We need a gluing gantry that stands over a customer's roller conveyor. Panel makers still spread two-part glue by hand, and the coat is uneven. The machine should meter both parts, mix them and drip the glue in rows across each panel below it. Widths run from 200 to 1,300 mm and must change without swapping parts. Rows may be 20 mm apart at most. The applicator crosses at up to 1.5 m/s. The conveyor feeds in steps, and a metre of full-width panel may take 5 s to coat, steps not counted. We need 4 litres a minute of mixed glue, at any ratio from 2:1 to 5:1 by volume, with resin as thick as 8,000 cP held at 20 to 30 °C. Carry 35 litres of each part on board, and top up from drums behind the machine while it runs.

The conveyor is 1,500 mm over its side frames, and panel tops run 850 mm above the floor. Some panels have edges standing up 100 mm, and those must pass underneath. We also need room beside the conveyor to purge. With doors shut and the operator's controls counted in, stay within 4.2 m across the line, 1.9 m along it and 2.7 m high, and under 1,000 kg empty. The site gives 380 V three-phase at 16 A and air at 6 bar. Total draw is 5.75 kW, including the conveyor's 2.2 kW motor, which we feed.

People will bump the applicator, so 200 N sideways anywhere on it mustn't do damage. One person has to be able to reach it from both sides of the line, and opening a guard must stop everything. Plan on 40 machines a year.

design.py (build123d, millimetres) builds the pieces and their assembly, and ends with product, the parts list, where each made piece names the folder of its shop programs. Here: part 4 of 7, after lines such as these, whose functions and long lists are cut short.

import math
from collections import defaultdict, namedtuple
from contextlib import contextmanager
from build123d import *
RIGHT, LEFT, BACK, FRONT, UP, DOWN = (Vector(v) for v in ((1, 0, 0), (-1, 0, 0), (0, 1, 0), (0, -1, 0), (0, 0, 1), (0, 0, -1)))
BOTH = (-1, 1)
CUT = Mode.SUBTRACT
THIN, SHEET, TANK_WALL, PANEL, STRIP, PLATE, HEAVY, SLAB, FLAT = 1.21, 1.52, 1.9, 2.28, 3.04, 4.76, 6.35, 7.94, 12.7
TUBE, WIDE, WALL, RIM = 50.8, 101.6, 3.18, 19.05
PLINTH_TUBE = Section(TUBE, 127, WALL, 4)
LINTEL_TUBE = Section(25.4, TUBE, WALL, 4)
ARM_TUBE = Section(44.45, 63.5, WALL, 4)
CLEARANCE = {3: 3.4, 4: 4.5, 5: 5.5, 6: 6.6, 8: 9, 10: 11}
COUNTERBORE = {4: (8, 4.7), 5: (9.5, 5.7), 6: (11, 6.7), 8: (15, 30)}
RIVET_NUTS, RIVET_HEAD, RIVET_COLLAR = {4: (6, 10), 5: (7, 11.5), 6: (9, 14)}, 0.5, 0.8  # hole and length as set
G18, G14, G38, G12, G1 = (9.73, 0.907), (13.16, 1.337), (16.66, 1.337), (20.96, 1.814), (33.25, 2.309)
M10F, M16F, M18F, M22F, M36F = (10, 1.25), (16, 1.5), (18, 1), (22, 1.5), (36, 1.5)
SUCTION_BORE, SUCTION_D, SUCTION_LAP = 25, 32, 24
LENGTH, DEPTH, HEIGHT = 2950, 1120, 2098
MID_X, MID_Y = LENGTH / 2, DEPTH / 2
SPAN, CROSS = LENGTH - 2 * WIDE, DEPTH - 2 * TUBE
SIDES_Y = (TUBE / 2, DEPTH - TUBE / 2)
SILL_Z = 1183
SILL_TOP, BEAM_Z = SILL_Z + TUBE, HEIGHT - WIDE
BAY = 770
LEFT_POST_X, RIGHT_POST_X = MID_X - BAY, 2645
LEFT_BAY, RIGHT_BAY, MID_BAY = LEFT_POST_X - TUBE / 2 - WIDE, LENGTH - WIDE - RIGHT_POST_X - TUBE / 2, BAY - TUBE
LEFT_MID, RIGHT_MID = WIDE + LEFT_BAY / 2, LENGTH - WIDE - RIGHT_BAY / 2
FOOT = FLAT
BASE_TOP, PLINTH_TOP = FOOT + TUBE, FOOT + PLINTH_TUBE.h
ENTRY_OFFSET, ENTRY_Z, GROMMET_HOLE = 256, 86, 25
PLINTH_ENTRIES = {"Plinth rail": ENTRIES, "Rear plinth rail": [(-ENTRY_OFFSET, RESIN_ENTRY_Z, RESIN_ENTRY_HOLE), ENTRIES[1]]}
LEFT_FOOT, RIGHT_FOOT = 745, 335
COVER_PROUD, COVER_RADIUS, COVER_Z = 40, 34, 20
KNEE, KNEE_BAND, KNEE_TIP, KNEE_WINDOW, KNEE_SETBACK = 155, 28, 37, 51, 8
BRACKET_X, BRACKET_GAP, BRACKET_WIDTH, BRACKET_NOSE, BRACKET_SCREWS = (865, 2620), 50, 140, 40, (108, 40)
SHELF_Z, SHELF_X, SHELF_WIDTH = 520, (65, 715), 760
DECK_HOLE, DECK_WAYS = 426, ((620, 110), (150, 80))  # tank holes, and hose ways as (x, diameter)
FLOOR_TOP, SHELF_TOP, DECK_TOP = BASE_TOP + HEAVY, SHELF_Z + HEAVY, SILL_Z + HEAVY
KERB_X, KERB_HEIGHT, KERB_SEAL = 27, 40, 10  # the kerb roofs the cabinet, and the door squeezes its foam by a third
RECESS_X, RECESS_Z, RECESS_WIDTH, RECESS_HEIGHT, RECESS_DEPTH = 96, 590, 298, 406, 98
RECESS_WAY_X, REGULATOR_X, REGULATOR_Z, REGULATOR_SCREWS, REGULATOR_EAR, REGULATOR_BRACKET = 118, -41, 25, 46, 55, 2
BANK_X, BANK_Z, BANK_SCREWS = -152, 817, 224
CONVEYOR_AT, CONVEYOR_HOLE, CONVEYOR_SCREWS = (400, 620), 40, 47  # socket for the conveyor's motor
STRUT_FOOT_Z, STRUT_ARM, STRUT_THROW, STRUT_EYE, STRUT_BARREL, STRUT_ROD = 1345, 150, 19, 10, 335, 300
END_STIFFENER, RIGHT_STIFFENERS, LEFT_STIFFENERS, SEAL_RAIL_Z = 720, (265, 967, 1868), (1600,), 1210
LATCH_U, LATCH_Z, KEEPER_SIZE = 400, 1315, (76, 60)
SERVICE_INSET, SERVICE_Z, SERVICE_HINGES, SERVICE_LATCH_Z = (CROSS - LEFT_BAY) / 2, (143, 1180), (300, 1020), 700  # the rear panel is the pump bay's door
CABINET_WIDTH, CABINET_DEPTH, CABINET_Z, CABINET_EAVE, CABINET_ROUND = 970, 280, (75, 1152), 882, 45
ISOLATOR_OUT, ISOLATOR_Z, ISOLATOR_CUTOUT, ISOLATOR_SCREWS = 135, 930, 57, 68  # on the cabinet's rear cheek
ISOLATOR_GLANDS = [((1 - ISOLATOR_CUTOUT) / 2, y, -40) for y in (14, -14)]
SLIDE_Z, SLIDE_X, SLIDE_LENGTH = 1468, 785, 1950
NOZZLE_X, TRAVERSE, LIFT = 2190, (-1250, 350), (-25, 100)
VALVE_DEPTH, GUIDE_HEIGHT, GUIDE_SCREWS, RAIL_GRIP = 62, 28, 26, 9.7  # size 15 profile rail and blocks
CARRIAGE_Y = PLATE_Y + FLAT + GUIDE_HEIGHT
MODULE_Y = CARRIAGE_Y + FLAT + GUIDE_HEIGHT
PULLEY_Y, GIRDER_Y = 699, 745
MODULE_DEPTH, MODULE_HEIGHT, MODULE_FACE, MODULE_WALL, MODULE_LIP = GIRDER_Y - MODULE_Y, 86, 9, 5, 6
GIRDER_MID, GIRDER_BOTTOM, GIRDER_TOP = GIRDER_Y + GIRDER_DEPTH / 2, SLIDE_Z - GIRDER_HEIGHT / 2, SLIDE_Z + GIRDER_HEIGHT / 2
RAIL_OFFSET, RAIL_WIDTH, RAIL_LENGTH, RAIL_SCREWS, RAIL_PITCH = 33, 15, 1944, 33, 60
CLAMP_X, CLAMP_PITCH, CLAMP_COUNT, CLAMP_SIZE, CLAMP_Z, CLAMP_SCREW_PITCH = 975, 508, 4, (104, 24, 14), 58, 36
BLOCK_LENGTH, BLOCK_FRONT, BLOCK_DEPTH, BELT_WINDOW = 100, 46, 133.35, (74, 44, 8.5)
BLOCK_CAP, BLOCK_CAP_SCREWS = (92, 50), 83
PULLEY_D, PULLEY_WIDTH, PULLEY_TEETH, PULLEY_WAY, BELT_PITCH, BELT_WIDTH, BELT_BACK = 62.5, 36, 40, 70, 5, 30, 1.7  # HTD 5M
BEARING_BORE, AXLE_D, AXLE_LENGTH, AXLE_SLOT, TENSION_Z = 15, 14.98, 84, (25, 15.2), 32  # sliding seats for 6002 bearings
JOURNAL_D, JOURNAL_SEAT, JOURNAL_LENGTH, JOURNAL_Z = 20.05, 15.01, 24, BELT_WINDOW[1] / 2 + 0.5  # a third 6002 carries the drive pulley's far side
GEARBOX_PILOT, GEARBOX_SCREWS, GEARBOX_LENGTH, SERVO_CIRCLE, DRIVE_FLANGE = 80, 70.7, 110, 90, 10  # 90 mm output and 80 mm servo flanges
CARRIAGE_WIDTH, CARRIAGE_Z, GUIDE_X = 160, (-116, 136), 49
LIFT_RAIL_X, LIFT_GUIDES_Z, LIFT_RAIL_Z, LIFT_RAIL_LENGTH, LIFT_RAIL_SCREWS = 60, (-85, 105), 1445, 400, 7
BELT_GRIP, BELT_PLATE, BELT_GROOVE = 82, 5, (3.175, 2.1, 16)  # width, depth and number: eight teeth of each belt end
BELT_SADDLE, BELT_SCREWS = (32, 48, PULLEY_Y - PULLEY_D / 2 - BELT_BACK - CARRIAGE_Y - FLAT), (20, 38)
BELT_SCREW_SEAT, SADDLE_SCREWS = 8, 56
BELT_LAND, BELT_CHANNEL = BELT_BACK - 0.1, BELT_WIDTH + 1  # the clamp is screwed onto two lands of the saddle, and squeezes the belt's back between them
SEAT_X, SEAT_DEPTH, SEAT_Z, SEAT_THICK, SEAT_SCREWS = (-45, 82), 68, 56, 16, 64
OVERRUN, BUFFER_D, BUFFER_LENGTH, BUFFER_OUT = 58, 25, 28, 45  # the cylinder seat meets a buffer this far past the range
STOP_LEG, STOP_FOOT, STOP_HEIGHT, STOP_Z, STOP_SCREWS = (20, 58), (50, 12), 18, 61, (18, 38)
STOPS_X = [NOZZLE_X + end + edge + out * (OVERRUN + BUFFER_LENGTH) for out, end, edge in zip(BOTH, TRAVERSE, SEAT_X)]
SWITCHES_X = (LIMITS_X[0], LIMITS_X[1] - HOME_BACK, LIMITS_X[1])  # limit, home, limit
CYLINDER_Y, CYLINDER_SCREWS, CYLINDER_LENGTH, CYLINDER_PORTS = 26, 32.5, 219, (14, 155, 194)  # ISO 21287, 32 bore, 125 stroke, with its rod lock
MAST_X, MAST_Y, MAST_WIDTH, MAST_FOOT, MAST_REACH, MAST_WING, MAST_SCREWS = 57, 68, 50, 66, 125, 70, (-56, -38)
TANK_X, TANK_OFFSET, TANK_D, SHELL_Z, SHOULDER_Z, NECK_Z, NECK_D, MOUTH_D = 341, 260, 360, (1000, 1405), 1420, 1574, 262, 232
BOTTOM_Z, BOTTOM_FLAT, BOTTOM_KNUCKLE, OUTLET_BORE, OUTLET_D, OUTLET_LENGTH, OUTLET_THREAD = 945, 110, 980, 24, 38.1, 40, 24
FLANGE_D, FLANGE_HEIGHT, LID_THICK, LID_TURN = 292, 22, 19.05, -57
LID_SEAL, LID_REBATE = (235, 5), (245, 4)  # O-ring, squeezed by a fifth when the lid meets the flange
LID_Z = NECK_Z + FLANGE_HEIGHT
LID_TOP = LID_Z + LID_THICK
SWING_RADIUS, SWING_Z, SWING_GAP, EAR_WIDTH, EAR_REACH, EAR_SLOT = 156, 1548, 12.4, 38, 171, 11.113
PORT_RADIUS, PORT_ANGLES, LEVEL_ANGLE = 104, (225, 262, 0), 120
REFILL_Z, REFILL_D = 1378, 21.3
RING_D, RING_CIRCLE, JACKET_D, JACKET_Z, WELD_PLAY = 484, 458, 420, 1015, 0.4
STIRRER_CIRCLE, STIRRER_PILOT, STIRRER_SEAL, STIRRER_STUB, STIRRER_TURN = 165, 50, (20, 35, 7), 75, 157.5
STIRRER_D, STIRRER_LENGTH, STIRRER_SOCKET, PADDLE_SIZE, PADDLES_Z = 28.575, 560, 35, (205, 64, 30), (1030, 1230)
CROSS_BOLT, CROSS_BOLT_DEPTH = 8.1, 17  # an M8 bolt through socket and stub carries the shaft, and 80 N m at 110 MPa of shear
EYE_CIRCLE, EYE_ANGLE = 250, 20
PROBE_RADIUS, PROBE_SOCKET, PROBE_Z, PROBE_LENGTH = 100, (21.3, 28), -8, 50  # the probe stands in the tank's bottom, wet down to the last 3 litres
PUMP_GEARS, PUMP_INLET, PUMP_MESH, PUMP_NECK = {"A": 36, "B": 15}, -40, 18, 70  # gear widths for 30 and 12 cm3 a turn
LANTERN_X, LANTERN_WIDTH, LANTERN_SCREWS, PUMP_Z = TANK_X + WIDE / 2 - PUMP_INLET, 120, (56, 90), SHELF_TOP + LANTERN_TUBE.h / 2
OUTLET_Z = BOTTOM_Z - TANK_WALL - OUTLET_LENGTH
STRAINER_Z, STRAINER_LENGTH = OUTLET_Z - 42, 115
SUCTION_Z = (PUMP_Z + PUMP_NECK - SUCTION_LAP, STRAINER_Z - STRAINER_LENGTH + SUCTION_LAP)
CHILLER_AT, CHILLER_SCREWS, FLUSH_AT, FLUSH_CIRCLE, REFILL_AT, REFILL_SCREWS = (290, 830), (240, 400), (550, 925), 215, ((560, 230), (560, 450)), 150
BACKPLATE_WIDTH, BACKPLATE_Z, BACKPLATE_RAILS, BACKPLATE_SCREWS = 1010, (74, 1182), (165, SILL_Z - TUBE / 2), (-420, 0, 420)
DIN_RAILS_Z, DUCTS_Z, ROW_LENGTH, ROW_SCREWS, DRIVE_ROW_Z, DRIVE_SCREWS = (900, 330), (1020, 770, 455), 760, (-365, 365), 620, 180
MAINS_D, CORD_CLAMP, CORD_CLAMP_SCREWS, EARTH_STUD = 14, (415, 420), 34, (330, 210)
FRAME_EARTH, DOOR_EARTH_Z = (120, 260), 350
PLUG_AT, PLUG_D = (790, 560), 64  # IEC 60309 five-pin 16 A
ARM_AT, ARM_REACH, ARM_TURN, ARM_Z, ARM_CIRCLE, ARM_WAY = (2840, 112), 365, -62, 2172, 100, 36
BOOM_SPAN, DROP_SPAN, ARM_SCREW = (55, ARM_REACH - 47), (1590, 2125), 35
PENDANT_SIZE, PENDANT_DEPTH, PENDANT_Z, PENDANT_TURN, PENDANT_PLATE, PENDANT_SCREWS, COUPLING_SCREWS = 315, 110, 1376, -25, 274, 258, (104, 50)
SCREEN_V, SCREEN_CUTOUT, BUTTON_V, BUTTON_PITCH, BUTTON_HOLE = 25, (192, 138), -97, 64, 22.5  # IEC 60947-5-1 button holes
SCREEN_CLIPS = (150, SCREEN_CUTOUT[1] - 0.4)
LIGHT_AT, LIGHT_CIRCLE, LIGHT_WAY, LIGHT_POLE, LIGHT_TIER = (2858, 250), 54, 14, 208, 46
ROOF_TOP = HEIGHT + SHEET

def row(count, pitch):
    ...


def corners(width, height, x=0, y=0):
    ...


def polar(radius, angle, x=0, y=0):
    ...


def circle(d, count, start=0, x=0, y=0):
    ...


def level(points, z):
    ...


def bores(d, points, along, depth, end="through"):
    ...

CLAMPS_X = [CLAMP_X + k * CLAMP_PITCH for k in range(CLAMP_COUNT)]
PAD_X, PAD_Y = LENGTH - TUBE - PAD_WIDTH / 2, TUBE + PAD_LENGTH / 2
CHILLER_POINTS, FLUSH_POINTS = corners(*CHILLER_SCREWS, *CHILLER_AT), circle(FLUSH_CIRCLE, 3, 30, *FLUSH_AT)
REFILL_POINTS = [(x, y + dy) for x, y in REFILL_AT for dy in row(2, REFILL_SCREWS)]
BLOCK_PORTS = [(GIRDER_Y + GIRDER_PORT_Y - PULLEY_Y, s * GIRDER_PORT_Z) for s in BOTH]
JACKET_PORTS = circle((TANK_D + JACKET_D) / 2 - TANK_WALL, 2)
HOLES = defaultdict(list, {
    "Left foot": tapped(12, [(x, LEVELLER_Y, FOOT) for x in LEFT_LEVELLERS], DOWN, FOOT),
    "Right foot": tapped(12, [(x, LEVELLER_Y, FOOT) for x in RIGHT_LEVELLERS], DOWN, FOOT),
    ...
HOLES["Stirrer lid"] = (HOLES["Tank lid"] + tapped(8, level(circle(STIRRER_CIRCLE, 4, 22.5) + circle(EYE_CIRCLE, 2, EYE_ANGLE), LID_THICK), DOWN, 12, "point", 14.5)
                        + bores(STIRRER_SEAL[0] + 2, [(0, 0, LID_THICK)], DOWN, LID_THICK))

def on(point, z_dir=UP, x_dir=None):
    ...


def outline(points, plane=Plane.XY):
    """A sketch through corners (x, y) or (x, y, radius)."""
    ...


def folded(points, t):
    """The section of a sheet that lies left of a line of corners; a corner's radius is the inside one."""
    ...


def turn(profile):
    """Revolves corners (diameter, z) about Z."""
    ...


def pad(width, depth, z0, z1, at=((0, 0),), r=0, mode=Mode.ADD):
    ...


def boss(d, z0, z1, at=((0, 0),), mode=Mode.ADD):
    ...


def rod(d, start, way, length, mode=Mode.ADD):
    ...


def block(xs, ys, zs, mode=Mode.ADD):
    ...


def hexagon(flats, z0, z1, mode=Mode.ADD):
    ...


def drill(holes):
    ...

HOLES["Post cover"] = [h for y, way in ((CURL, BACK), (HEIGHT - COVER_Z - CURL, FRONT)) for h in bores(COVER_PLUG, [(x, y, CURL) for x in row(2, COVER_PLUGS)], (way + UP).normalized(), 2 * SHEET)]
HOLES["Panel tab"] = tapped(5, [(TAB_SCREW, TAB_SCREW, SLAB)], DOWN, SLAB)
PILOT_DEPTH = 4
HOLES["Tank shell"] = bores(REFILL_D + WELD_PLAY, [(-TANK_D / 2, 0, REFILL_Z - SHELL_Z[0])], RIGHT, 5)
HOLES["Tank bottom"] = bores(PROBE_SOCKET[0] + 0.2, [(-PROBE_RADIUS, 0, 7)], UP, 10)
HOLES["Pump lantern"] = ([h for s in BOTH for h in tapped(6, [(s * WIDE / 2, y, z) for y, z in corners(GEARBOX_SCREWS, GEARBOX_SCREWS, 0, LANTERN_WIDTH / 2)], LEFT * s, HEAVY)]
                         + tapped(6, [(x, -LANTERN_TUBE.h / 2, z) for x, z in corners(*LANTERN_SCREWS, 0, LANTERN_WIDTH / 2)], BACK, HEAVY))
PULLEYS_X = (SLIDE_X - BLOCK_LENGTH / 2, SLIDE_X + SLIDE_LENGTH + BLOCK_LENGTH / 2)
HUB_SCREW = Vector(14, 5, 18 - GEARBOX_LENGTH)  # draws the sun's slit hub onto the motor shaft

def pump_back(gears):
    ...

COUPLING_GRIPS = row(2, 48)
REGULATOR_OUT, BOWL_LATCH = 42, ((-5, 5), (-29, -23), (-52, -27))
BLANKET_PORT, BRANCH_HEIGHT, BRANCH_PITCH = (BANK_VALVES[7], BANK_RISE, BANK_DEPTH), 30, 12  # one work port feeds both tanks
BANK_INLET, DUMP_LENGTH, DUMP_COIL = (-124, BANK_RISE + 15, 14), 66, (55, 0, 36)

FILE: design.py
def make_air_branch():
    with BuildPart() as part:
        boss(G18[0], -6, 10)
        hexagon(13, 0, 6)
        pad(BRANCH_PITCH, 2 * BRANCH_PITCH, 10, BRANCH_HEIGHT, r=5)
        boss(4, -6, 14, mode=CUT)
        pad(5, BRANCH_PITCH + 5, 13, 17, r=2, mode=CUT)
        boss(4, 16, BRANCH_HEIGHT, [(0, y) for y in row(2, BRANCH_PITCH)], CUT)
    return part.part


def make_dump_valve():
    """Without current it shuts the supply and vents the bank."""
    with BuildPart() as part:
        boss(G14[0], -10, 0)
        hexagon(17, 0, 6)
        pad(40, 24, 6, DUMP_LENGTH, r=2)
        block((20, DUMP_COIL[0]), (-11, 11), (20, 52))
        rod(16, (-20, 0, DUMP_COIL[2]), LEFT, 22)  # silencer
    return part.part


# Electrics

def make_din_rail():
    with BuildPart() as part:  # EN 60715, 35 x 7.5
        extrude(outline(folded([(-17.5, 6.5), (-13.5, 6.5), (-13.5, 0), (13.5, 0), (13.5, 6.5), (17.5, 6.5)], 1), Plane.YZ), ROW_LENGTH / 2, both=True)
        boss(CLEARANCE[5], 0, 1, [(x, 0) for x in ROW_SCREWS], CUT)
    return part.part


CORD_HEIGHT = 20


def make_cord_clamp():
    with BuildPart() as part:
        pad(CORD_CLAMP_SCREWS + 12, 20, 0, 3, r=3)
        pad(MAINS_D + 8, 20, 3, CORD_HEIGHT + MAINS_D / 2 + 4)
        rod(MAINS_D, (0, -10, CORD_HEIGHT), BACK, 20, CUT)
        boss(CLEARANCE[5], 0, 3, [(x, 0) for x in row(2, CORD_CLAMP_SCREWS)], CUT)
    return part.part


def make_mains_plug():
    with BuildPart() as part:
        turn([(0, 0), (26, 0), (30, 22), (48, 40), (56, 92), (PLUG_D, 92), (PLUG_D, 100), (56, 100), (56, 137), (50, 137), (50, 100), (0, 100)])
        boss(5, 100, 134, circle(26.5, 5, 90))
        boss(6, 100, 137, [(0, 28)])
    return part.part


def make_main_isolator():
    with BuildPart() as part:
        pad(ISOLATOR_CUTOUT - 1, ISOLATOR_CUTOUT - 1, -70, 0, r=4)
        pad(84, 84, 0, 10, r=6)
        boss(4, 0, 9.2, corners(ISOLATOR_SCREWS, ISOLATOR_SCREWS), CUT)
        boss(12.1, 0, 10, mode=CUT)
        boss(20.1, 0, 4.1, mode=CUT)
        drill(bores(M16F[0], ISOLATOR_GLANDS, RIGHT, 9))
    return part.part


def make_isolator_handle():
    with BuildPart() as part:
        turn([(0, 0.1), (20, 0.1), (20, 4), (12, 4), (12, 10.1), (50, 10.1), (48, 16), (0, 16)])
        pad(12, 48, 16, 32, r=4)
        rod(7, (-6, 14, 24), RIGHT, 12, CUT)  # for a padlock
    return part.part


def make_cable_gland():
    with BuildPart() as part:
        turn([(0, -8), (M16F[0], -8), (M16F[0], 0), (19, 0), (19, 13), (14, 17), (0, 17)])
        hexagon(20, 0, 5)
        boss(10, -8, 17, mode=CUT)
    return part.part


def make_conveyor_socket():
    with BuildPart() as part:
        pad(62, 62, 0, 5, r=5)
        turn([(0, -25), (CONVEYOR_HOLE - 1, -25), (CONVEYOR_HOLE - 1, 5), (44, 5), (44, 36), (50, 36), (50, 45, 2), (0, 45)])
        boss(CLEARANCE[4], 0, 5, corners(CONVEYOR_SCREWS, CONVEYOR_SCREWS), CUT)
    return part.part


def make_earth_tag():
    with BuildPart() as part:
        pad(11, 24, 0, 1, [(0, 6.5)], r=5)
        rod(6, (0, 9, 3.5), BACK, 10)
        boss(CLEARANCE[5], 0, 1, mode=CUT)
    return part.part


def make_wiring_duct():
    with BuildPart() as part:
        pad(ROW_LENGTH, 50, 0, 40)
        pad(ROW_LENGTH, 46, 2, 40, mode=CUT)
        pad(12, 50, 8, 40, [(x, 0) for x in row(37, 20)], mode=CUT)
        boss(CLEARANCE[5], 0, 2, [(x, 0) for x in ROW_SCREWS], CUT)
    return part.part


RAIL_DEVICES = {  # width, height, depth, poles
    "Mains terminals": (60, 56, 48, 5), "Circuit breaker": (54, 84, 74, 3), "Contactor": (45, 78, 90, 4), "Motor breaker": (45, 90, 76, 3), "Heater relay": (24, 90, 100, 2),
    "Power supply": (64, 124, 120, 4), "PLC": (150, 90, 86, 12), "Analogue module": (50, 90, 86, 6), "Output module": (50, 90, 86, 4), "Safety relay": (68, 100, 114, 7),
    "Terminal strip": (200, 56, 48, 20),
}
COIL = -1  # the last pole of a contactor or the heater relay is its 24 V input
RAIL_ROWS = ((("Power supply", -300), ("Heater relay", -200), ("Contactor", -140), ("Contactor", -80), ("Contactor", -20), ("Motor breaker", 28),
              ("Circuit breaker", 80), ("Circuit breaker", 140), ("Circuit breaker", 200), ("Mains terminals", 300)),
             (("PLC", -260), ("Analogue module", -140), ("Output module", -80), ("Safety relay", 0), ("Terminal strip", 200)))


def make_rail_device(name):
    width, height, depth, poles = RAIL_DEVICES[name]
    with BuildPart() as part:
        pad(width, height, 3, depth - 18)
        pad(width, min(45, height - 30), depth - 18, depth)
        pad(width, 33, 3, 6.5, mode=CUT)
        pad(width, 35, 6.5, 7.5, mode=CUT)
        pad(6, 6, depth - 24, depth - 18, [(x, s * (height / 2 - 8)) for x in row(poles, width / poles) for s in BOTH], mode=CUT)
    return part.part


WALL_DEVICES = {"Servo drive": (60, 170), "Conveyor inverter": (125, 160), "Mains filter": (70, 80)}  # width, depth


def wall_device(width, depth):
    with BuildPart() as part:
        pad(width, DRIVE_SCREWS + 16, 0, 3, r=3)
        pad(width, DRIVE_SCREWS - 20, 3, depth, r=3)
        pad(3, DRIVE_SCREWS - 20, 6, 16, [(x, 0) for x in row(int(width / 9) - 1, 9)], mode=CUT)
        pad(width - 24, 22, depth - 1, depth, [(0, 55)], mode=CUT)
        pad(14, 70, depth, depth + 10, [(x, -25) for x in row(2, width / 2)])
        boss(CLEARANCE[5], 0, 3, [(0, y) for y in row(2, DRIVE_SCREWS)], CUT)
    return part.part


def make_servo_drive():
    return wall_device(*WALL_DEVICES["Servo drive"])


def make_conveyor_inverter():
    return wall_device(*WALL_DEVICES["Conveyor inverter"])


def make_mains_filter():
    return wall_device(*WALL_DEVICES["Mains filter"])


# Pendant arm, box and light

SOCKET_SIZE = (ARM_TUBE.w + 12, ARM_TUBE.h + 14)
ARM_PLAY = 0.5  # the sockets take the tube as it is extruded
ARM_FIT = (ARM_TUBE.w + ARM_PLAY, ARM_TUBE.h + ARM_PLAY)


def boom_socket(x0, x1, mouth, screw):
    """The room for the boom, from its end at x0 out to the mouth, and a cable way on to x1."""
    block((x0, mouth), (-ARM_FIT[0] / 2, ARM_FIT[0] / 2), (-ARM_FIT[1] / 2, ARM_FIT[1] / 2), CUT)
    block((x0, x1), (-17, 17), (-26, 26), CUT)
    rod(CLEARANCE[5], (screw, -40, 0), BACK, 80, CUT)


def make_arm_base():
    with BuildPart() as part:
        turn([(ARM_WAY, 0), (118, 0), (118, 8), (84, 8), (80, 26), (50, 26), (50, 42), (ARM_WAY, 42)])
        boss(CLEARANCE[6], 0, 8, circle(ARM_CIRCLE, 4, 45), CUT)
    return part.part


def make_arm_swivel():
    foot_z = ROOF_TOP + 26 - ARM_Z
    with BuildPart() as part:
        turn([(0, foot_z), (78, foot_z), (78, 40, 8), (0, 40)])
        with BuildSketch(Plane.YZ):
            RectangleRounded(*SOCKET_SIZE, 6)
        extrude(amount=BOOM_SPAN[0] + 65)
        boom_socket(BOOM_SPAN[0], 0, BOOM_SPAN[0] + 65, BOOM_SPAN[0] + ARM_SCREW)
        boss(50.1, foot_z, foot_z + 16.1, mode=CUT)
        boss(ARM_WAY, foot_z, 26, mode=CUT)
    return part.part


def make_arm_elbow():
    half, end, drop = SOCKET_SIZE[1] / 2, BOOM_SPAN[1] - ARM_REACH, DROP_SPAN[1] - ARM_Z
    with BuildPart() as part:
        side = [(end - 70, half), (-5, half), (half, -15), (half, drop - 72), (-half, drop - 72), (-half, -half), (end - 70, -half)]
        extrude(outline(side, Plane.XZ), SOCKET_SIZE[0] / 2, both=True)
        chamfer(part.faces().filter_by(Axis.Y).edges(), 3)
        boom_socket(end, 0, end - 70, end - ARM_SCREW)
        pad(*ARM_FIT[::-1], drop - 72, drop, mode=CUT)
        block((-26, 18), (-17, 17), (drop, 0), CUT)
        rod(CLEARANCE[5], (0, -40, drop - ARM_SCREW), BACK, 80, CUT)
    return part.part


PENDANT_TOP = PENDANT_Z + PENDANT_SIZE / 2


def make_coupling_socket():
    seat = DROP_SPAN[0] - PENDANT_TOP
    with BuildPart() as part:
        boss(84, 22, seat - 8)
        pad(*SOCKET_SIZE[::-1], seat - 8, seat + 66, r=6)
        pad(*ARM_FIT[::-1], seat, seat + 66, mode=CUT)
        boss(ARM_WAY, 22, seat, mode=CUT)
        boss(50.1, 22, 34, mode=CUT)
        boss(62.1, 34, 42.1, mode=CUT)
        rod(CLEARANCE[5], (0, -40, seat + ARM_SCREW), BACK, 80, CUT)
    return part.part


def make_coupling_flange():
    with BuildPart() as part:
        pad(122, 86, 0, 6, r=12)
        turn([(0, 6), (84, 6), (84, 21.9), (50, 21.9), (50, 34), (62, 34), (62, 42), (0, 42)])
        boss(ARM_WAY, 0, 42, mode=CUT)
        boss(CLEARANCE[6], 0, 6, corners(*COUPLING_SCREWS), CUT)
    return part.part


PENDANT_CORNER, HANDLE_SPAN = 34, 210
KEY_LOOP, KEY_LOOP_AT = 22.5, Vector(PENDANT_SIZE / 2 + 41, -HANDLE_SPAN / 2 - 5.8)


def make_pendant_frame():
    """The screen looks along z."""
    half, edge = PENDANT_DEPTH / 2, PENDANT_SIZE / 2
    with BuildPart() as part:
        pad(PENDANT_SIZE, PENDANT_SIZE, -half, half)
        fillet(part.faces().filter_by(Axis.Z).edges(), 10)
        for size in ((PENDANT_CORNER, 19), (19, PENDANT_CORNER)):
            pad(*size, -half, half, corners(PENDANT_SIZE - size[0], PENDANT_SIZE - size[1]), mode=CUT)
        pad(244, 244, -half, half, mode=CUT)
        pad(270, 270, 16 - half, half - 16, mode=CUT)
        for s in BOTH:
            pad(PENDANT_PLATE + 1, PENDANT_PLATE + 1, s * (half - 4), s * half, r=4, mode=CUT)
            boss(4, s * (half - 16), s * half, corners(PENDANT_SCREWS, PENDANT_SCREWS), CUT)
            drill(bores(6, [(s * edge, y, 0) for y in row(2, HANDLE_SPAN)], LEFT * s, 14))
        rod(ARM_WAY, (0, edge, 0), FRONT, 40, CUT)
        drill(bores(6, [(x, edge, z) for x, z in corners(*COUPLING_SCREWS)], FRONT, 14))
    return part.part


def make_pendant_corner():
    with BuildPart() as part:
        extrude(outline([(0, 0, 16), (-PENDANT_CORNER, 0), (-PENDANT_CORNER, -19), (-19, -19), (-19, -PENDANT_CORNER), (0, -PENDANT_CORNER)]), PENDANT_DEPTH / 2, both=True)
        fillet([e for e in part.faces().filter_by(Axis.Z).edges() if max(e.center().X, e.center().Y) > -6], 8)
    return part.part


def make_pendant_handle():
    with BuildPart() as part:
        pad(26, 28, 0, 70, [(0, y) for y in row(2, HANDLE_SPAN)], r=6)
        fillet(part.faces().group_by(Axis.Z)[-1].edges(), 5)
        rod(22, (0, -HANDLE_SPAN / 2, 54), BACK, HANDLE_SPAN)
        boss(CLEARANCE[6], 0, 6, [(0, y) for y in row(2, HANDLE_SPAN)], CUT)
        boss(12, 6, 70, [(0, y) for y in row(2, HANDLE_SPAN)], CUT)
    return part.part


def make_touch_panel():
    with BuildPart() as part:
        pad(210, 156, 0, 6, r=5)
        pad(SCREEN_CUTOUT[0] - 0.4, SCREEN_CUTOUT[1] - 0.4, -30, 0, r=2)
        pad(160, 96, 4, 6, [(0, 2)], mode=CUT)
        pad(12, 8, -18, -12, corners(*SCREEN_CLIPS), mode=CUT)
    return part.part


def make_panel_clip():
    """Hooks into the touch panel's side and presses on the back of the plate."""
    with BuildPart() as part:
        extrude(outline([(-4, -18), (8, -18), (8, -PANEL), (3, -PANEL), (3, -12), (-4, -12)], Plane.YZ), 6, both=True)
    return part.part


def make_touch_screen():
    with BuildPart() as part:
        pad(160, 96, 4, 5.5, [(0, 2)])
    return part.part


def button_barrel():
    turn([(0, -45), (20, -45), (20, -16), (M22F[0], -16), (M22F[0], 0), (30, 0), (29, 7), (0, 7)])


def make_selector_switch():
    with BuildPart() as part:
        button_barrel()
        boss(24, 7, 12)
        pad(7, 27, 12, 26, r=2)
    return part.part


def make_start_button():
    with BuildPart() as part:
        button_barrel()
        boss(24, 7, 12)
    return part.part


def make_stop_button():
    with BuildPart() as part:
        button_barrel()
        turn([(0, 7), (20, 7), (20, 18), (42, 20), (42, 30, 5), (0, 33)])
    return part.part


def make_light_stand():
    with BuildPart() as part:
        turn([(LIGHT_WAY, 0), (68, 0), (68, 4), (40, 4), (32, 48), (22, 52), (22, 140), (32, 146), (32, 162), (60, 164), (60, LIGHT_POLE), (0, LIGHT_POLE), (0, 170), (LIGHT_WAY, 170)])
        boss(CLEARANCE[4], 0, 4, circle(LIGHT_CIRCLE, 3, 60), CUT)
    return part.part


def make_light_tier():
    with BuildPart() as part:
        boss(60, 0, LIGHT_TIER)
        chamfer(part.edges().filter_by(GeomType.CIRCLE), 1.5)
        boss(52, 0, LIGHT_TIER - 3, mode=CUT)
    return part.part


# Assembly, in the order of the work

places, bodies, joins, order = defaultdict(list), defaultdict(list), [], []
joints, stops, loops, couples, drives = [], [], [], [], []
frames, benches = [(Location(), "frame")], [order]


@contextmanager
def within(place=Location(), body=None):
    """What is put in here is placed from this location and moves with this body."""
    frames.append((frames[-1][0] * place, body or frames[-1][1]))
    yield
    frames.pop()


def spot(point=(0, 0, 0)):
    return (frames[-1][0] * Pos(Vector(point))).position


def heading(way):
    return [round(v, 6) for v in spot(way) - spot()]


def way_in(way, travel):
    """A way is one direction, a list of moves from the place outward, or none for a belt."""
    if isinstance(way, list):
        return {"path": [heading(move) for move in way]}
    return {"from": heading(way), "travel": travel} if way else {"in_place": "threaded"}

@contextmanager
def aside(name, way, travel=100):
    """What is put in here is built on the bench, and goes in as one."""
    benches.append([])
    yield
    steps = benches.pop()
    benches[-1].extend([{"group": name, "steps": steps}, {"put": ["@" + name], **way_in(way, travel)}])


def put(piece, where=Location(), way=UP, travel=150, body=None, too=False):
    """Places one copy, or a list of them, as a step of their own or with the last one. Gives their names."""
    names = []
    for place in where if isinstance(where, list) else [where]:
        places[piece].append(frames[-1][0] * place)
        names.append(f"{piece}-{len(places[piece])}")
    bodies[body or frames[-1][1]].extend(names)
    if too:
        benches[-1][-1]["put"].extend(names)
    else:
        benches[-1].append({"put": list(names), **way_in(way, travel)})
    return names if isinstance(where, list) else names[0]


def screw(piece, points, out, travel=40):
    return put(piece, [on(p, out) for p in points], out, travel)


def screw_singly(piece, points, out, travel=40):
    for point in points:
        screw(piece, [point], out, travel)


def join(how, first, second):
    """Joins two lists pair by pair, or one copy to each of a list."""
    first, second = ([v] if isinstance(v, str) else v for v in (first, second))
    joins.extend([first[k % len(first)], second[k % len(second)], how] for k in range(max(len(first), len(second))))
    return first


def weld(first, *seconds):
    for second in seconds:
        join("weld", first, second)
    return first


def set_rivet_nuts(*names):
    """Sets a knurled rivet nut in each hole that these copies have for one."""
    for name in names:
        (piece, number), alike = name.rsplit("-", 1), defaultdict(list)
        for hole in HOLES[piece]:
            if hole.sink:
                alike[next(m for m, (d, _) in RIVET_NUTS.items() if d == hole.d), tuple(hole.along)].append(hole.at)
        with within(frames[-1][0].inverse() * places[piece][int(number) - 1]):
            for (m, along), points in alike.items():
                join("stake", screw("Plate rivet nut" if piece == "Backplate" else f"Rivet nut M{m}", points, -Vector(along), 20), name)


def joint(name, kind, base, point, axis, **more):
    joints.append({"name": name, "type": kind, "on": base, "moves": name, "at": list(spot(point)), "axis": heading(axis), **more})


def along_x(x, y, z):
    return on((x, y, z), RIGHT, BACK)


def across(x, z):
    return on((x, TUBE, z), BACK, LEFT)


def facing_front(x, y, z):
    return on((x, y, z), FRONT, RIGHT)


HALF_TURN = Pos(LENGTH, DEPTH) * Rot(0, 0, 180)
SIDES = {"front": Location(), "rear": HALF_TURN}
ENDS = {-1: on((SHEET, MID_Y, 0), LEFT, FRONT), 1: on((LENGTH - SHEET, MID_Y, 0), RIGHT, BACK)}
LEFT_PANELS, RIGHT_PANELS = ([facing_front(x, SHEET, 0), on((x, DEPTH - SHEET, 0), BACK, LEFT)] for x in (LEFT_MID, RIGHT_MID))
RECESS = LEFT_PANELS[0] * Pos(RECESS_X, RECESS_Z, -RECESS_DEPTH)
REGULATOR = RECESS * Pos(REGULATOR_X, REGULATOR_Z, REGULATOR_OUT) * Rot(-90, 0, 0)
BANK = LEFT_PANELS[0] * Pos(BANK_X, BANK_Z) * Rot(0, 180, 0)
BACKPLATE = on((TUBE, MID_Y, 0), LEFT, FRONT)
DUMP = BANK * on(BANK_INLET, LEFT, BACK)
SIDE_PANEL = along_x(LEFT_POST_X + TUBE / 2, MID_Y, 0)
ISOLATOR = Pos(-CABINET_WIDTH / 2, ISOLATOR_Z, SHEET + ISOLATOR_OUT) * Rot(0, -90, 0)
HANDS = {-1: "Left", 1: "Right"}
TANKS = {"A": Pos(TANK_X, MID_Y + TANK_OFFSET), "B": Pos(TANK_X, MID_Y - TANK_OFFSET)}
ARM = Pos(*ARM_AT) * Rot(0, 0, ARM_TURN)
PENDANT = Pos(*polar(ARM_REACH, ARM_TURN, *ARM_AT), PENDANT_Z) * Rot(0, 0, PENDANT_TURN) * Rot(90, 0, 0)


def both_sides(place):
    return [side * place for side in SIDES.values()]


def weld_frame():
    """MIG fillet welds throughout; rivet nuts and grommets go in after coating."""
    left_feet, right_feet = (put(name, [Pos(x, 0, 0), Pos(x, DEPTH, FOOT) * Rot(180, 0, 0)]) for name, x in (("Left foot", 0), ("Right foot", LENGTH - RIGHT_FOOT)))
    left, right = ([put(name, Pos(x, y, FOOT)) for name, y in zip(("Corner post", rear), SIDES_Y)] for x, rear in ((WIDE / 2, "Left hinge post"), (LENGTH - WIDE / 2, "Right hinge post")))
    left_inner = [put(name, Pos(LEFT_POST_X, y, FOOT)) for name, y in zip(("Front panel post", "Rear panel post"), SIDES_Y)]
    right_inner = put("Leg post", [Pos(RIGHT_POST_X, y, FOOT) for y in SIDES_Y])
    weld(left_feet, left, left_inner)
    weld(right_feet, right, right_inner)
    plinths = weld([put(name, along_x(WIDE, y, FOOT + PLINTH_TUBE.h / 2)) for name, y in zip(PLINTH_ENTRIES, SIDES_Y)], left, left_inner)
    weld(put("Short base rail", [along_x(RIGHT_POST_X + TUBE / 2, y, FOOT + TUBE / 2) for y in SIDES_Y]), right, right_inner)
    base = [weld(put("Cross rail", across(x, FOOT + TUBE / 2)), posts) for x, posts in ((TUBE / 2, left), (LEFT_POST_X, left_inner), (RIGHT_POST_X, right_inner), (LENGTH - TUBE / 2, right))]
    weld(put("Floor plate", Pos(0, MID_Y, BASE_TOP)), base[:2])
    weld(put("Backplate rail", across(WIDE - TUBE / 2, BACKPLATE_RAILS[0])), left)
    shelf_rails = [weld(put("Cross rail", across(x, SHELF_Z - TUBE / 2)), posts) for x, posts in ((WIDE - TUBE / 2, left), (LEFT_POST_X, left_inner))]
    shelf = weld(put("Pump shelf", Pos(0, MID_Y, SHELF_Z)), shelf_rails)
    deck_rails = [weld(put(name, across(x, BACKPLATE_RAILS[1])), posts) for name, x, posts in (("Backplate rail", WIDE - TUBE / 2, left), ("Cross rail", LEFT_POST_X, left_inner))]
    deck = weld(put("Tank deck", Pos(0, MID_Y, SILL_Z)), deck_rails)
    kerb = weld(put("Deck kerb", Pos(0, MID_Y, SILL_Z)), deck)
    sills = weld([put(name, along_x(WIDE, y, SILL_Z + TUBE / 2)) for name, y in zip(("Front sill", "Rear sill"), SIDES_Y)], left, right, left_inner, right_inner)
    for x in BRACKET_X:
        cheeks = weld(put("Bracket cheek", [along_x(x + dx - HEAVY / 2, DEPTH - TUBE, SILL_TOP) for dx in row(2, BRACKET_GAP)]), sills[1])
        weld(put("Bracket top", Pos(x, GIRDER_MID, GIRDER_BOTTOM - SLAB)), cheeks)
    outer = [weld(put("Mullion", both_sides(Pos(MID_X + s * BAY, TUBE / 2, SILL_TOP))), sills) for s in BOTH]
    middle = weld(put("Middle mullion", both_sides(Pos(MID_X, TUBE / 2, SILL_TOP))), sills)
    y, z = LINTEL_TUBE.w / 2, BEAM_Z - TUBE / 2
    weld(put("Outer lintel", both_sides(along_x(WIDE, y, z))), outer[0], [left[0], right[1]])
    weld(put("Outer lintel", both_sides(on((LENGTH - WIDE, y, z), LEFT, BACK))), outer[1], [right[0], left[1]])
    weld(put("Inner lintel", both_sides(along_x(MID_X - BAY + TUBE / 2, y, z))), outer[0], middle)
    weld(put("Hinge lintel", both_sides(along_x(MID_X + TUBE / 2, y, z))), outer[1], middle)
    beams = weld(put("Top beam", both_sides(along_x(WIDE, TUBE / 2, HEIGHT - WIDE / 2))), left, right, middle, *outer)
    end_beams = [weld(put("End beam", across(x, HEIGHT - WIDE / 2)), posts) for x, posts in ((TUBE / 2, left), (LENGTH - TUBE / 2, right))]
    for x in row(3, BAY):
        weld(put("Cross rail", across(MID_X + x, HEIGHT - TUBE / 2)), beams)
    weld(put("Roof pad", Pos(PAD_X, PAD_Y, HEIGHT - SLAB)), beams[0], end_beams[1])
    for s, mullions in zip(BOTH, outer):
        weld(put("Strut boss", both_sides(on((MID_X + s * (BAY + TUBE / 2), TUBE / 2, STRUT_FOOT_Z), RIGHT * s))), mullions)
    weld(put("Knee brace", [on((LEFT_POST_X + TUBE / 2, y, SILL_Z), BACK, RIGHT) for y in (KNEE_SETBACK, DEPTH - KNEE_SETBACK - SLAB)], DOWN), sills, left_inner)
    weld(put("Knee brace", [on((RIGHT_POST_X - TUBE / 2, y, SILL_Z), FRONT, LEFT) for y in (KNEE_SETBACK + SLAB, DEPTH - KNEE_SETBACK)], DOWN), sills, right_inner)
    openings = zip(LEFT_PANELS[:1] + RIGHT_PANELS, [(LEFT_BAY, PLINTH_TOP)] + 2 * [(RIGHT_BAY, BASE_TOP)], ((left[0], left_inner[0]), (right_inner[0], right[0]), (right[1], right_inner[1])))
    for place, (width, bottom), (first, second) in openings:
        with within(place):
            tabs = [Pos(s * width / 2, z, -SLAB) * Rot(0, 0, 90 * k) for k, (s, z) in enumerate(((-1, bottom), (1, bottom), (1, SILL_Z), (-1, SILL_Z)))]
            weld(put("Panel tab", tabs), [first, second, second, first])
    for place, s, inset, z, post in ((ENDS[-1], -1, 0, LATCH_Z, left[0]), (ENDS[1], 1, 0, LATCH_Z, right[0]), (LEFT_PANELS[1], -1, SERVICE_INSET, SERVICE_LATCH_Z, left[1])):
        with within(place):
            weld(put("Latch keeper", Pos(s * (inset - CROSS / 2), z, -RIM - PLATE) * Rot(0, 0, 90 - 90 * s)), post)
    for side, posts in zip(SIDES.values(), ((left[0], right[0]), (right[1], left[1]))):
        for x, post in zip((WIDE / 2, LENGTH - WIDE / 2), posts):
            with within(side * on((x, -COVER_PROUD, COVER_Z), BACK, LEFT)), aside(f"cover of {post}", DOWN, 100):
                cover = weld(put("Post cover"), post)
                weld(put("Cover cheek", [along_x(u, 0, 0) for u in (-WIDE / 2, WIDE / 2 - SHEET)]), cover)
    set_rivet_nuts(*bodies["frame"])
    for number, place in enumerate(places["Post cover"], 1):
        with within(place):
            for pair in (HOLES["Post cover"][:2], HOLES["Post cover"][2:]):
                join("snap", screw("Cover plug", [hole.at for hole in pair], -pair[0].along, 8), f"Post cover-{number}")
    join("glue", put("Kerb seal", Pos(KERB_X - KERB_SEAL / 2, MID_Y, SEAL_RAIL_Z - KERB_SEAL / 2), LEFT), kerb)
    for rail, y, entries in zip(plinths, SIDES_Y, PLINTH_ENTRIES.values()):
        for out in BOTH:
            for x, z, d in entries:
                join("snap", screw("Rail grommet" if d == GROMMET_HOLE else "Wide rail grommet", [(LEFT_MID + x, y + out * TUBE / 2, z)], BACK * out), rail)
    for plate, z in ((shelf, SHELF_TOP), (deck, DECK_TOP)):
        for name, (x, _) in zip(("Wide deck grommet", "Narrow deck grommet"), DECK_WAYS):
            join("snap", put(name, Pos(x, MID_Y, z)), plate)


def fit_gearbox(kind, output, rotor):
    """A planetary gearbox whose output flange is z = 0; gives its carrier and its sun."""
    put(f"{kind} gearbox", way=DOWN, travel=60)
    return put(f"{kind} carrier", body=output, too=True), put(f"{kind} sun", body=rotor, too=True)


def fit_servo(kind, output, rotor, ratio, carrier, sun):
    with within(Pos(0, 0, -GEARBOX_LENGTH) * Rot(0, 0, 45)):
        motor = [put(f"{kind} stator", way=DOWN, travel=60), put(f"{kind} rotor", body=rotor, too=True)]
        join("clamp", motor[1], sun)
        screw("Cap screw M5x20", level(circle(SERVO_CIRCLE, 4, 45), -DRIVE_FLANGE), DOWN)
        joint(rotor, "hinge", "frame", (0, 0, 0), UP)
    put("Cap screw M4x16", on(HUB_SCREW, BACK), BACK, 80, rotor)
    couples.append({"follows": rotor, "drive": output, "ratio": ratio, "between": [sun, carrier], "unit": True})
    return motor


def pump_frames(line):
    """The gearbox's flange and the pump's."""
    y = TANKS[line].position.Y - PUMP_MESH
    return on((LANTERN_X + WIDE / 2, y, PUMP_Z), LEFT, FRONT), along_x(LANTERN_X - WIDE / 2, y, PUMP_Z)


def fit_pumps():
    """All screws of the pump sets get medium thread locker."""
    flange_screws = level(corners(GEARBOX_SCREWS, GEARBOX_SCREWS), -DRIVE_FLANGE)
    for (line, tank), name in zip(TANKS.items(), ("Resin", "Hardener")):
        shaft, rotor, y = f"pump {line}", f"pump {line} rotor", tank.position.Y - PUMP_MESH
        with aside(f"pump set {line}", RIGHT, 600):
            lantern = put("Pump lantern", facing_front(LANTERN_X, y + LANTERN_WIDTH / 2, PUMP_Z))
            with within(pump_frames(line)[0]):
                carrier, sun = fit_gearbox("Pump", shaft, rotor)
                screw("Cap screw M6x16", flange_screws, DOWN)
                motor = fit_servo("Servo", shaft, rotor, 10, carrier, sun)
                put("Pump coupling", Pos(0, 0, WIDE / 2), body=shaft)
            with within(pump_frames(line)[1]):
                put(f"{name} pump", way=DOWN)
                put(f"{name} pump shaft", body=shaft, too=True)
                screw("Cap screw M6x16", flange_screws, DOWN)
                put("Set screw M6x8", [on((-18, 0, WIDE / 2 + z), LEFT) for z in COUPLING_GRIPS], LEFT, 80, shaft)
                screw("Pressure sensor", [(PUMP_MESH, 29, pump_back(PUMP_GEARS[line]) + 14)], BACK)
                screw(f"{name} hose end", [(PUMP_MESH, 0, pump_back(PUMP_GEARS[line]))], DOWN)
                joint(shaft, "hinge", "frame", (0, 0, 0), DOWN)
            for s in BOTH:
                join("press", put("Lantern cap", on((LANTERN_X, y + s * LANTERN_WIDTH / 2, PUMP_Z), BACK * s, RIGHT), BACK * s), lantern)
        screw("Cap screw M6x16", level(corners(*LANTERN_SCREWS, LANTERN_X, y), SHELF_Z), DOWN)
        with within(tank):
            hose = join("press", put("Suction hose", Pos(0, 0, SUCTION_Z[0])), f"{name} pump-1")
            for z in (SUCTION_Z[0] + SUCTION_LAP / 2, SUCTION_Z[1] - SUCTION_LAP / 2):
                join("clamp", put("Hose clamp", Pos(0, 0, z) * Rot(0, 0, 90)), hose)
        drives.append({"joint": shaft, "by": motor, "rated": 22, "peak": 66, "speed": 1200})
    put("Temperature unit", Pos(*CHILLER_AT, FLOOR_TOP), RIGHT, 700)
    screw("Button screw M6x10", level(CHILLER_POINTS, FLOOR_TOP + 3), UP)
    put("Flush tank", Pos(*FLUSH_AT, FLOOR_TOP), RIGHT, 400)
    for name, (x, y) in zip(("Refill pump", "Resin refill pump"), REFILL_AT):
        put(name, Pos(x, y, FLOOR_TOP), RIGHT, 400)
    for points, travel in ((FLUSH_POINTS, 100), (REFILL_POINTS, 280)):
        screw_singly("Button screw M6x10", level(points, FLOOR_TOP + 3), UP, travel)
    put("Earth tag", Pos(*FRAME_EARTH, FLOOR_TOP) * Rot(0, 0, 180))
    screw("Button screw M5x8", [(*FRAME_EARTH, FLOOR_TOP + 1)], UP)


def fit_stirrer(lid):
    """For cleaning, a hoist lifts lid, motor and shaft by the two eyes through the roof hatch."""
    join("press", put("Shaft seal", Pos(0, 0, -PILOT_DEPTH - STIRRER_SEAL[2])), lid)
    motor = [put("Stirrer motor", Rot(0, 0, STIRRER_TURN)), put("Stirrer rotor", body="stirrer", too=True)]
    screw("Cap screw M8x20", level(circle(STIRRER_CIRCLE, 4, 22.5), 10), UP)
    top = STIRRER_SOCKET - STIRRER_STUB
    with within(body="stirrer"):
        with aside("stirrer paddles", DOWN, 100):
            shaft = put("Stirrer shaft", Pos(0, 0, top - STIRRER_LENGTH))
            weld([put("Stirrer paddle", Pos(0, 0, z - LID_TOP) * Rot(0, 0, 90 * k), travel=STIRRER_LENGTH) for k, z in enumerate(PADDLES_Z)], shaft)
        for name, s in (("Cross bolt", 1), ("Lock nut M8", -1)):
            screw(name, [(s * STIRRER_D / 2, 0, top - CROSS_BOLT_DEPTH)], RIGHT * s, 50)
    put("Lifting eye", [Rot(0, 0, EYE_ANGLE) * Pos(x, 0) for x in row(2, EYE_CIRCLE)])
    joint("stirrer", "hinge", "frame", (0, 0, 0), UP)
    drives.append({"joint": "stirrer", "by": motor, "rated": 40, "peak": 80, "speed": 280})


def fit_tank(line):
    """TIG welds throughout. Pipe threads are made up with PTFE sealant."""
    swings = [Rot(0, 0, LID_TURN + 45 + 90 * k) * Pos(SWING_RADIUS, 0, SWING_Z) for k in range(4)]
    with aside(f"tank {line}", UP, 1400):
        bottom = put("Tank bottom", Pos(0, 0, BOTTOM_Z))
        weld(put("Tank outlet", Pos(0, 0, OUTLET_Z), DOWN), bottom)
        weld(put("Probe socket", Pos(-PROBE_RADIUS, 0, BOTTOM_Z + PROBE_Z), DOWN), bottom)
        shell = weld(put("Tank shell", Pos(0, 0, SHELL_Z[0])), bottom)
        collar = weld(put("Tank ring", Pos(0, 0, DECK_TOP), travel=300), shell)
        if line == "A":
            jacket = weld(put("Jacket shell", Pos(0, 0, JACKET_Z + SLAB), DOWN, 300), collar)
            weld(put("Jacket floor", Pos(0, 0, JACKET_Z), DOWN), jacket, shell)
        shoulder = weld(put("Tank shoulder", Pos(0, 0, NECK_Z - TANK_WALL) * Rot(180, 0, 0)), shell)
        weld(put("Tank flange", Pos(0, 0, NECK_Z)), shoulder)
        weld(put("Refill elbow" if line == "A" else "Small refill elbow", on((-TANK_D / 2, 0, REFILL_Z), LEFT, FRONT if line == "A" else BACK), LEFT), shell)
        for swing in swings:
            with within(swing):
                weld(put("Swing lug", [facing_front(0, y, 0) for y in (-SWING_GAP / 2, SWING_GAP / 2 + PLATE)], RIGHT), shoulder)
        for swing in swings:
            with within(swing):
                put("Swing bolt", way=RIGHT)  # swings aside on its screw once the knob is loose
                screw("Cap screw M8x30", [(0, -SWING_GAP / 2 - PLATE, 0)], FRONT)
                screw("Nut M8", [(0, SWING_GAP / 2 + PLATE, 0)], BACK)
        if line == "A":
            for name, port in zip(("Water nipple", "Return nipple"), level(JACKET_PORTS, JACKET_Z)):
                screw(name, [port], DOWN, 200)
        put("Ball valve", Pos(0, 0, OUTLET_Z + 18), DOWN)  # open; its lever shuts it by a quarter turn
        put("Strainer", Pos(0, 0, STRAINER_Z), DOWN)
        screw("Temperature probe", [(-PROBE_RADIUS, 0, BOTTOM_Z + PROBE_Z)], DOWN, 70)
        put("Lid seal", Pos(0, 0, LID_Z - LID_REBATE[1] / 2))
        with within(Rot(0, 0, LID_TURN) * Pos(0, 0, LID_TOP)), aside(f"lid {line}", UP, 700):
            lid = put("Stirrer lid" if line == "A" else "Tank lid", Pos(0, 0, -LID_THICK))
            if line == "A":
                fit_stirrer(lid)
            fittings = ("Relief valve", "Pressure gauge", "Blanket regulator", "Level sensor")
            for name, angle in zip(fittings, PORT_ANGLES + (LEVEL_ANGLE,)):
                put(name, Rot(0, 0, angle) * Pos(PORT_RADIUS, 0), travel=60)
        put("Lid knob", [swing * Pos(0, 0, LID_TOP - SWING_Z) for swing in swings])
    screw("Cap screw M6x12", level(circle(RING_CIRCLE, 4, 45), DECK_TOP + PLATE), UP)


def fit_slide():
    """All screws of the slide, its carriage and its head get medium thread locker."""
    middle = SLIDE_X + SLIDE_LENGTH / 2
    with aside("slide", RIGHT, 2400):
        put("Slide girder", along_x(SLIDE_X, GIRDER_MID, SLIDE_Z))
        put("Module base", along_x(SLIDE_X, MODULE_Y, SLIDE_Z), FRONT)
        put("Module clamp", [on((x, GIRDER_Y, SLIDE_Z + s * CLAMP_Z), FRONT, RIGHT * s) for s in BOTH for x in CLAMPS_X], FRONT)
        seat = GIRDER_Y - CLAMP_SIZE[2] + COUNTERBORE[6][1]
        screw("Cap screw M6x16", [(x + dx, seat, SLIDE_Z + s * CLAMP_Z) for s in BOTH for x in CLAMPS_X for dx in row(3, CLAMP_SCREW_PITCH)], FRONT)
        for s in BOTH:
            z = SLIDE_Z + s * RAIL_OFFSET
            put("Traverse rail", facing_front(middle, MODULE_Y, z), FRONT)
            screw("Cap screw M4x20", [(middle + x, MODULE_Y - RAIL_GRIP, z) for x in row(RAIL_SCREWS, RAIL_PITCH)], FRONT)
            put("Traverse block", [facing_front(NOZZLE_X + x, MODULE_Y, z) for x in row(2, 2 * GUIDE_X)], RIGHT, 700, "traverse")
        for out, x, name in zip(BOTH, PULLEYS_X, ("Idler block", "Drive block")):
            with within(Pos(x, PULLEY_Y, SLIDE_Z)):
                put(name, way=RIGHT * out)
                screw("Cap screw M8x90", [(out * (BLOCK_LENGTH / 2 - COUNTERBORE[8][1]), y, z) for y, z in BLOCK_PORTS], RIGHT * out, 130)
        for out, x in zip(BOTH, STOPS_X):
            with within(Pos(x, GIRDER_Y, SLIDE_Z + STOP_Z) * Rot(0, 90 + 90 * out, 0)):
                put("Buffer stop", way=FRONT)
                screw("Cap screw M6x20", [(dx, -STOP_FOOT[1], 0) for dx in STOP_SCREWS], FRONT)
                screw("End buffer", [(0, -BUFFER_OUT, 0)], RIGHT)
        with within(Pos(PULLEYS_X[0], PULLEY_Y, SLIDE_Z)):
            with aside("idler", LEFT, 150):
                idler = put("Idler pulley", body="idler")
                for z, way in ((PULLEY_WIDTH / 2 - 9, UP), (-PULLEY_WIDTH / 2, DOWN)):
                    join("press", put("Bearing outer ring", Pos(0, 0, z), way, body="idler"), idler)
                    put("Bearing inner ring", Pos(0, 0, z), too=True)
                    if way == UP:
                        put("Idler spacer", Pos(0, 0, -z), DOWN)
            put("Idler shim", [on((0, 0, s * PULLEY_WIDTH / 2), UP * s) for s in BOTH], LEFT)
            put("Idler axle", Pos(0, 0, -AXLE_LENGTH / 2))
            screw("Cap screw M6x60", [(-BLOCK_LENGTH / 2, 0, s * TENSION_Z) for s in BOTH], LEFT, 80)
            joint("idler", "hinge", "frame", (0, 0, 0), UP)
        couples.append({"follows": "drive pulley", "drive": "traverse", "ratio": 360 / (PULLEY_TEETH * BELT_PITCH), "between": ["Drive pulley-1", "Belt clamp-1"], "belt": "Toothed belt-1"})
        with within(Pos(PULLEYS_X[1], PULLEY_Y, SLIDE_Z - MODULE_HEIGHT / 2)):
            with aside("traverse gearbox", DOWN, 100):
                carrier, sun = fit_gearbox("Traverse", "drive pulley", "traverse rotor")
                with within(Pos(0, 0, MODULE_HEIGHT / 2), "drive pulley"):
                    pulley = put("Drive pulley")
                    screw("Set screw M6x8", [(18, 0, -27)], RIGHT)
                    journal = join("press", put("Pulley journal", Pos(0, 0, JOURNAL_Z)), pulley)
                    join("press", put("Bearing inner ring", Pos(0, 0, JOURNAL_Z)), journal)
                    put("Bearing outer ring", Pos(0, 0, JOURNAL_Z), body="frame", too=True)
            screw("Cap screw M6x20", level(corners(GEARBOX_SCREWS, GEARBOX_SCREWS), -DRIVE_FLANGE), DOWN)
            joint("drive pulley", "hinge", "frame", (0, 0, 0), UP)
            motor = fit_servo("Brake servo", "drive pulley", "traverse rotor", 5, carrier, sun)
        with within(facing_front(NOZZLE_X, CARRIAGE_Y + FLAT, SLIDE_Z), "traverse"), aside("belt joint", UP, 100):  # its screws are drawn tight on the belt's ends, in plain view
            put("Belt clamp", Pos(0, 0, -BELT_SADDLE[2] - BELT_LAND - BELT_PLATE))
            put("Belt saddle", Pos(0, 0, -BELT_SADDLE[2]))
            screw("Cap screw M4x20", level(corners(*BELT_SCREWS), -BELT_SCREW_SEAT), UP)
        belt = put("Toothed belt", Pos(middle, PULLEY_Y, SLIDE_Z), None)
        couples.append({"follows": "idler", "drive": "drive pulley", "between": [idler, pulley], "belt": belt})
        for out, x in zip(BOTH, PULLEYS_X):
            with within(on((x + out * BLOCK_LENGTH / 2, PULLEY_Y, SLIDE_Z), RIGHT * out, BACK)):
                put("Block cap")
                screw("Button screw M4x10", [(u, 0, PANEL) for u in row(2, BLOCK_CAP_SCREWS)], UP)
        put("Proximity switch", [Pos(x, MODULE_Y + 36, SLIDE_Z + MODULE_HEIGHT / 2) for x in SWITCHES_X])
        screw("Cap screw M4x12", [(x, MODULE_Y + y, SLIDE_Z + MODULE_HEIGHT / 2 + 10 - COUNTERBORE[4][1]) for x in SWITCHES_X for y in (30, 42)], UP)
    screw("Cap screw M8x16", [p for x in BRACKET_X for p in level(corners(*BRACKET_SCREWS, x, GIRDER_MID), GIRDER_BOTTOM - SLAB)], DOWN)
    joint("traverse", "slide", "frame", (NOZZLE_X, MODULE_Y, SLIDE_Z), RIGHT, range=TRAVERSE)
    drives.insert(0, {"joint": "traverse", "by": motor, "rated": 340, "peak": 1000, "speed": 1500, "brake": True})  # from a limit switch the drive stops it short of the buffer


def fit_carriage():
    """In the carriage plate's frame: y is up and z points to the front."""
    def heads(m, way):
        return [h.at + h.along * h.depth for h in HOLES["Carriage plate"] if h.d == COUNTERBORE[m][0] and h.along == way]

    seat = on((0, SEAT_Z, 0), BACK, RIGHT)
    with aside("carriage", UP, 200):
        put("Carriage plate")
        put("Lift block", [on((s * LIFT_RAIL_X, z, FLAT + GUIDE_HEIGHT), DOWN, BACK) for s in BOTH for z in LIFT_GUIDES_Z])
        screw("Cap screw M4x12", heads(4, UP), DOWN)
        with within(seat), aside("lift cylinder", BACK, 100):
            put("Cylinder seat")
            cylinder = [put("Lift cylinder", Pos(0, CYLINDER_Y, SEAT_THICK)), put("Lift piston", Pos(0, CYLINDER_Y, SEAT_THICK), body="lift", too=True)]
            screw("Cap screw M6x20", level(corners(CYLINDER_SCREWS, CYLINDER_SCREWS, 0, CYLINDER_Y), COUNTERBORE[6][1]), DOWN)
            put("Chain mast", Pos(MAST_X, MAST_Y, SEAT_THICK))
            screw("Cap screw M6x20", [(MAST_X, MAST_Y + y, SEAT_THICK + SLAB) for y in MAST_SCREWS], UP)
        screw("Cap screw M6x20", heads(6, DOWN)[:2], UP)
    screw("Cap screw M4x12", heads(4, DOWN), UP)
    screw("Cap screw M6x16", heads(6, DOWN)[2:], UP)
    joint("lift", "slide", "traverse", (0, 0, FLAT + GUIDE_HEIGHT), BACK, range=LIFT)
    drives.insert(1, {"joint": "lift", "by": cylinder, "rated": 400, "peak": 480, "speed": 100, "brake": True})
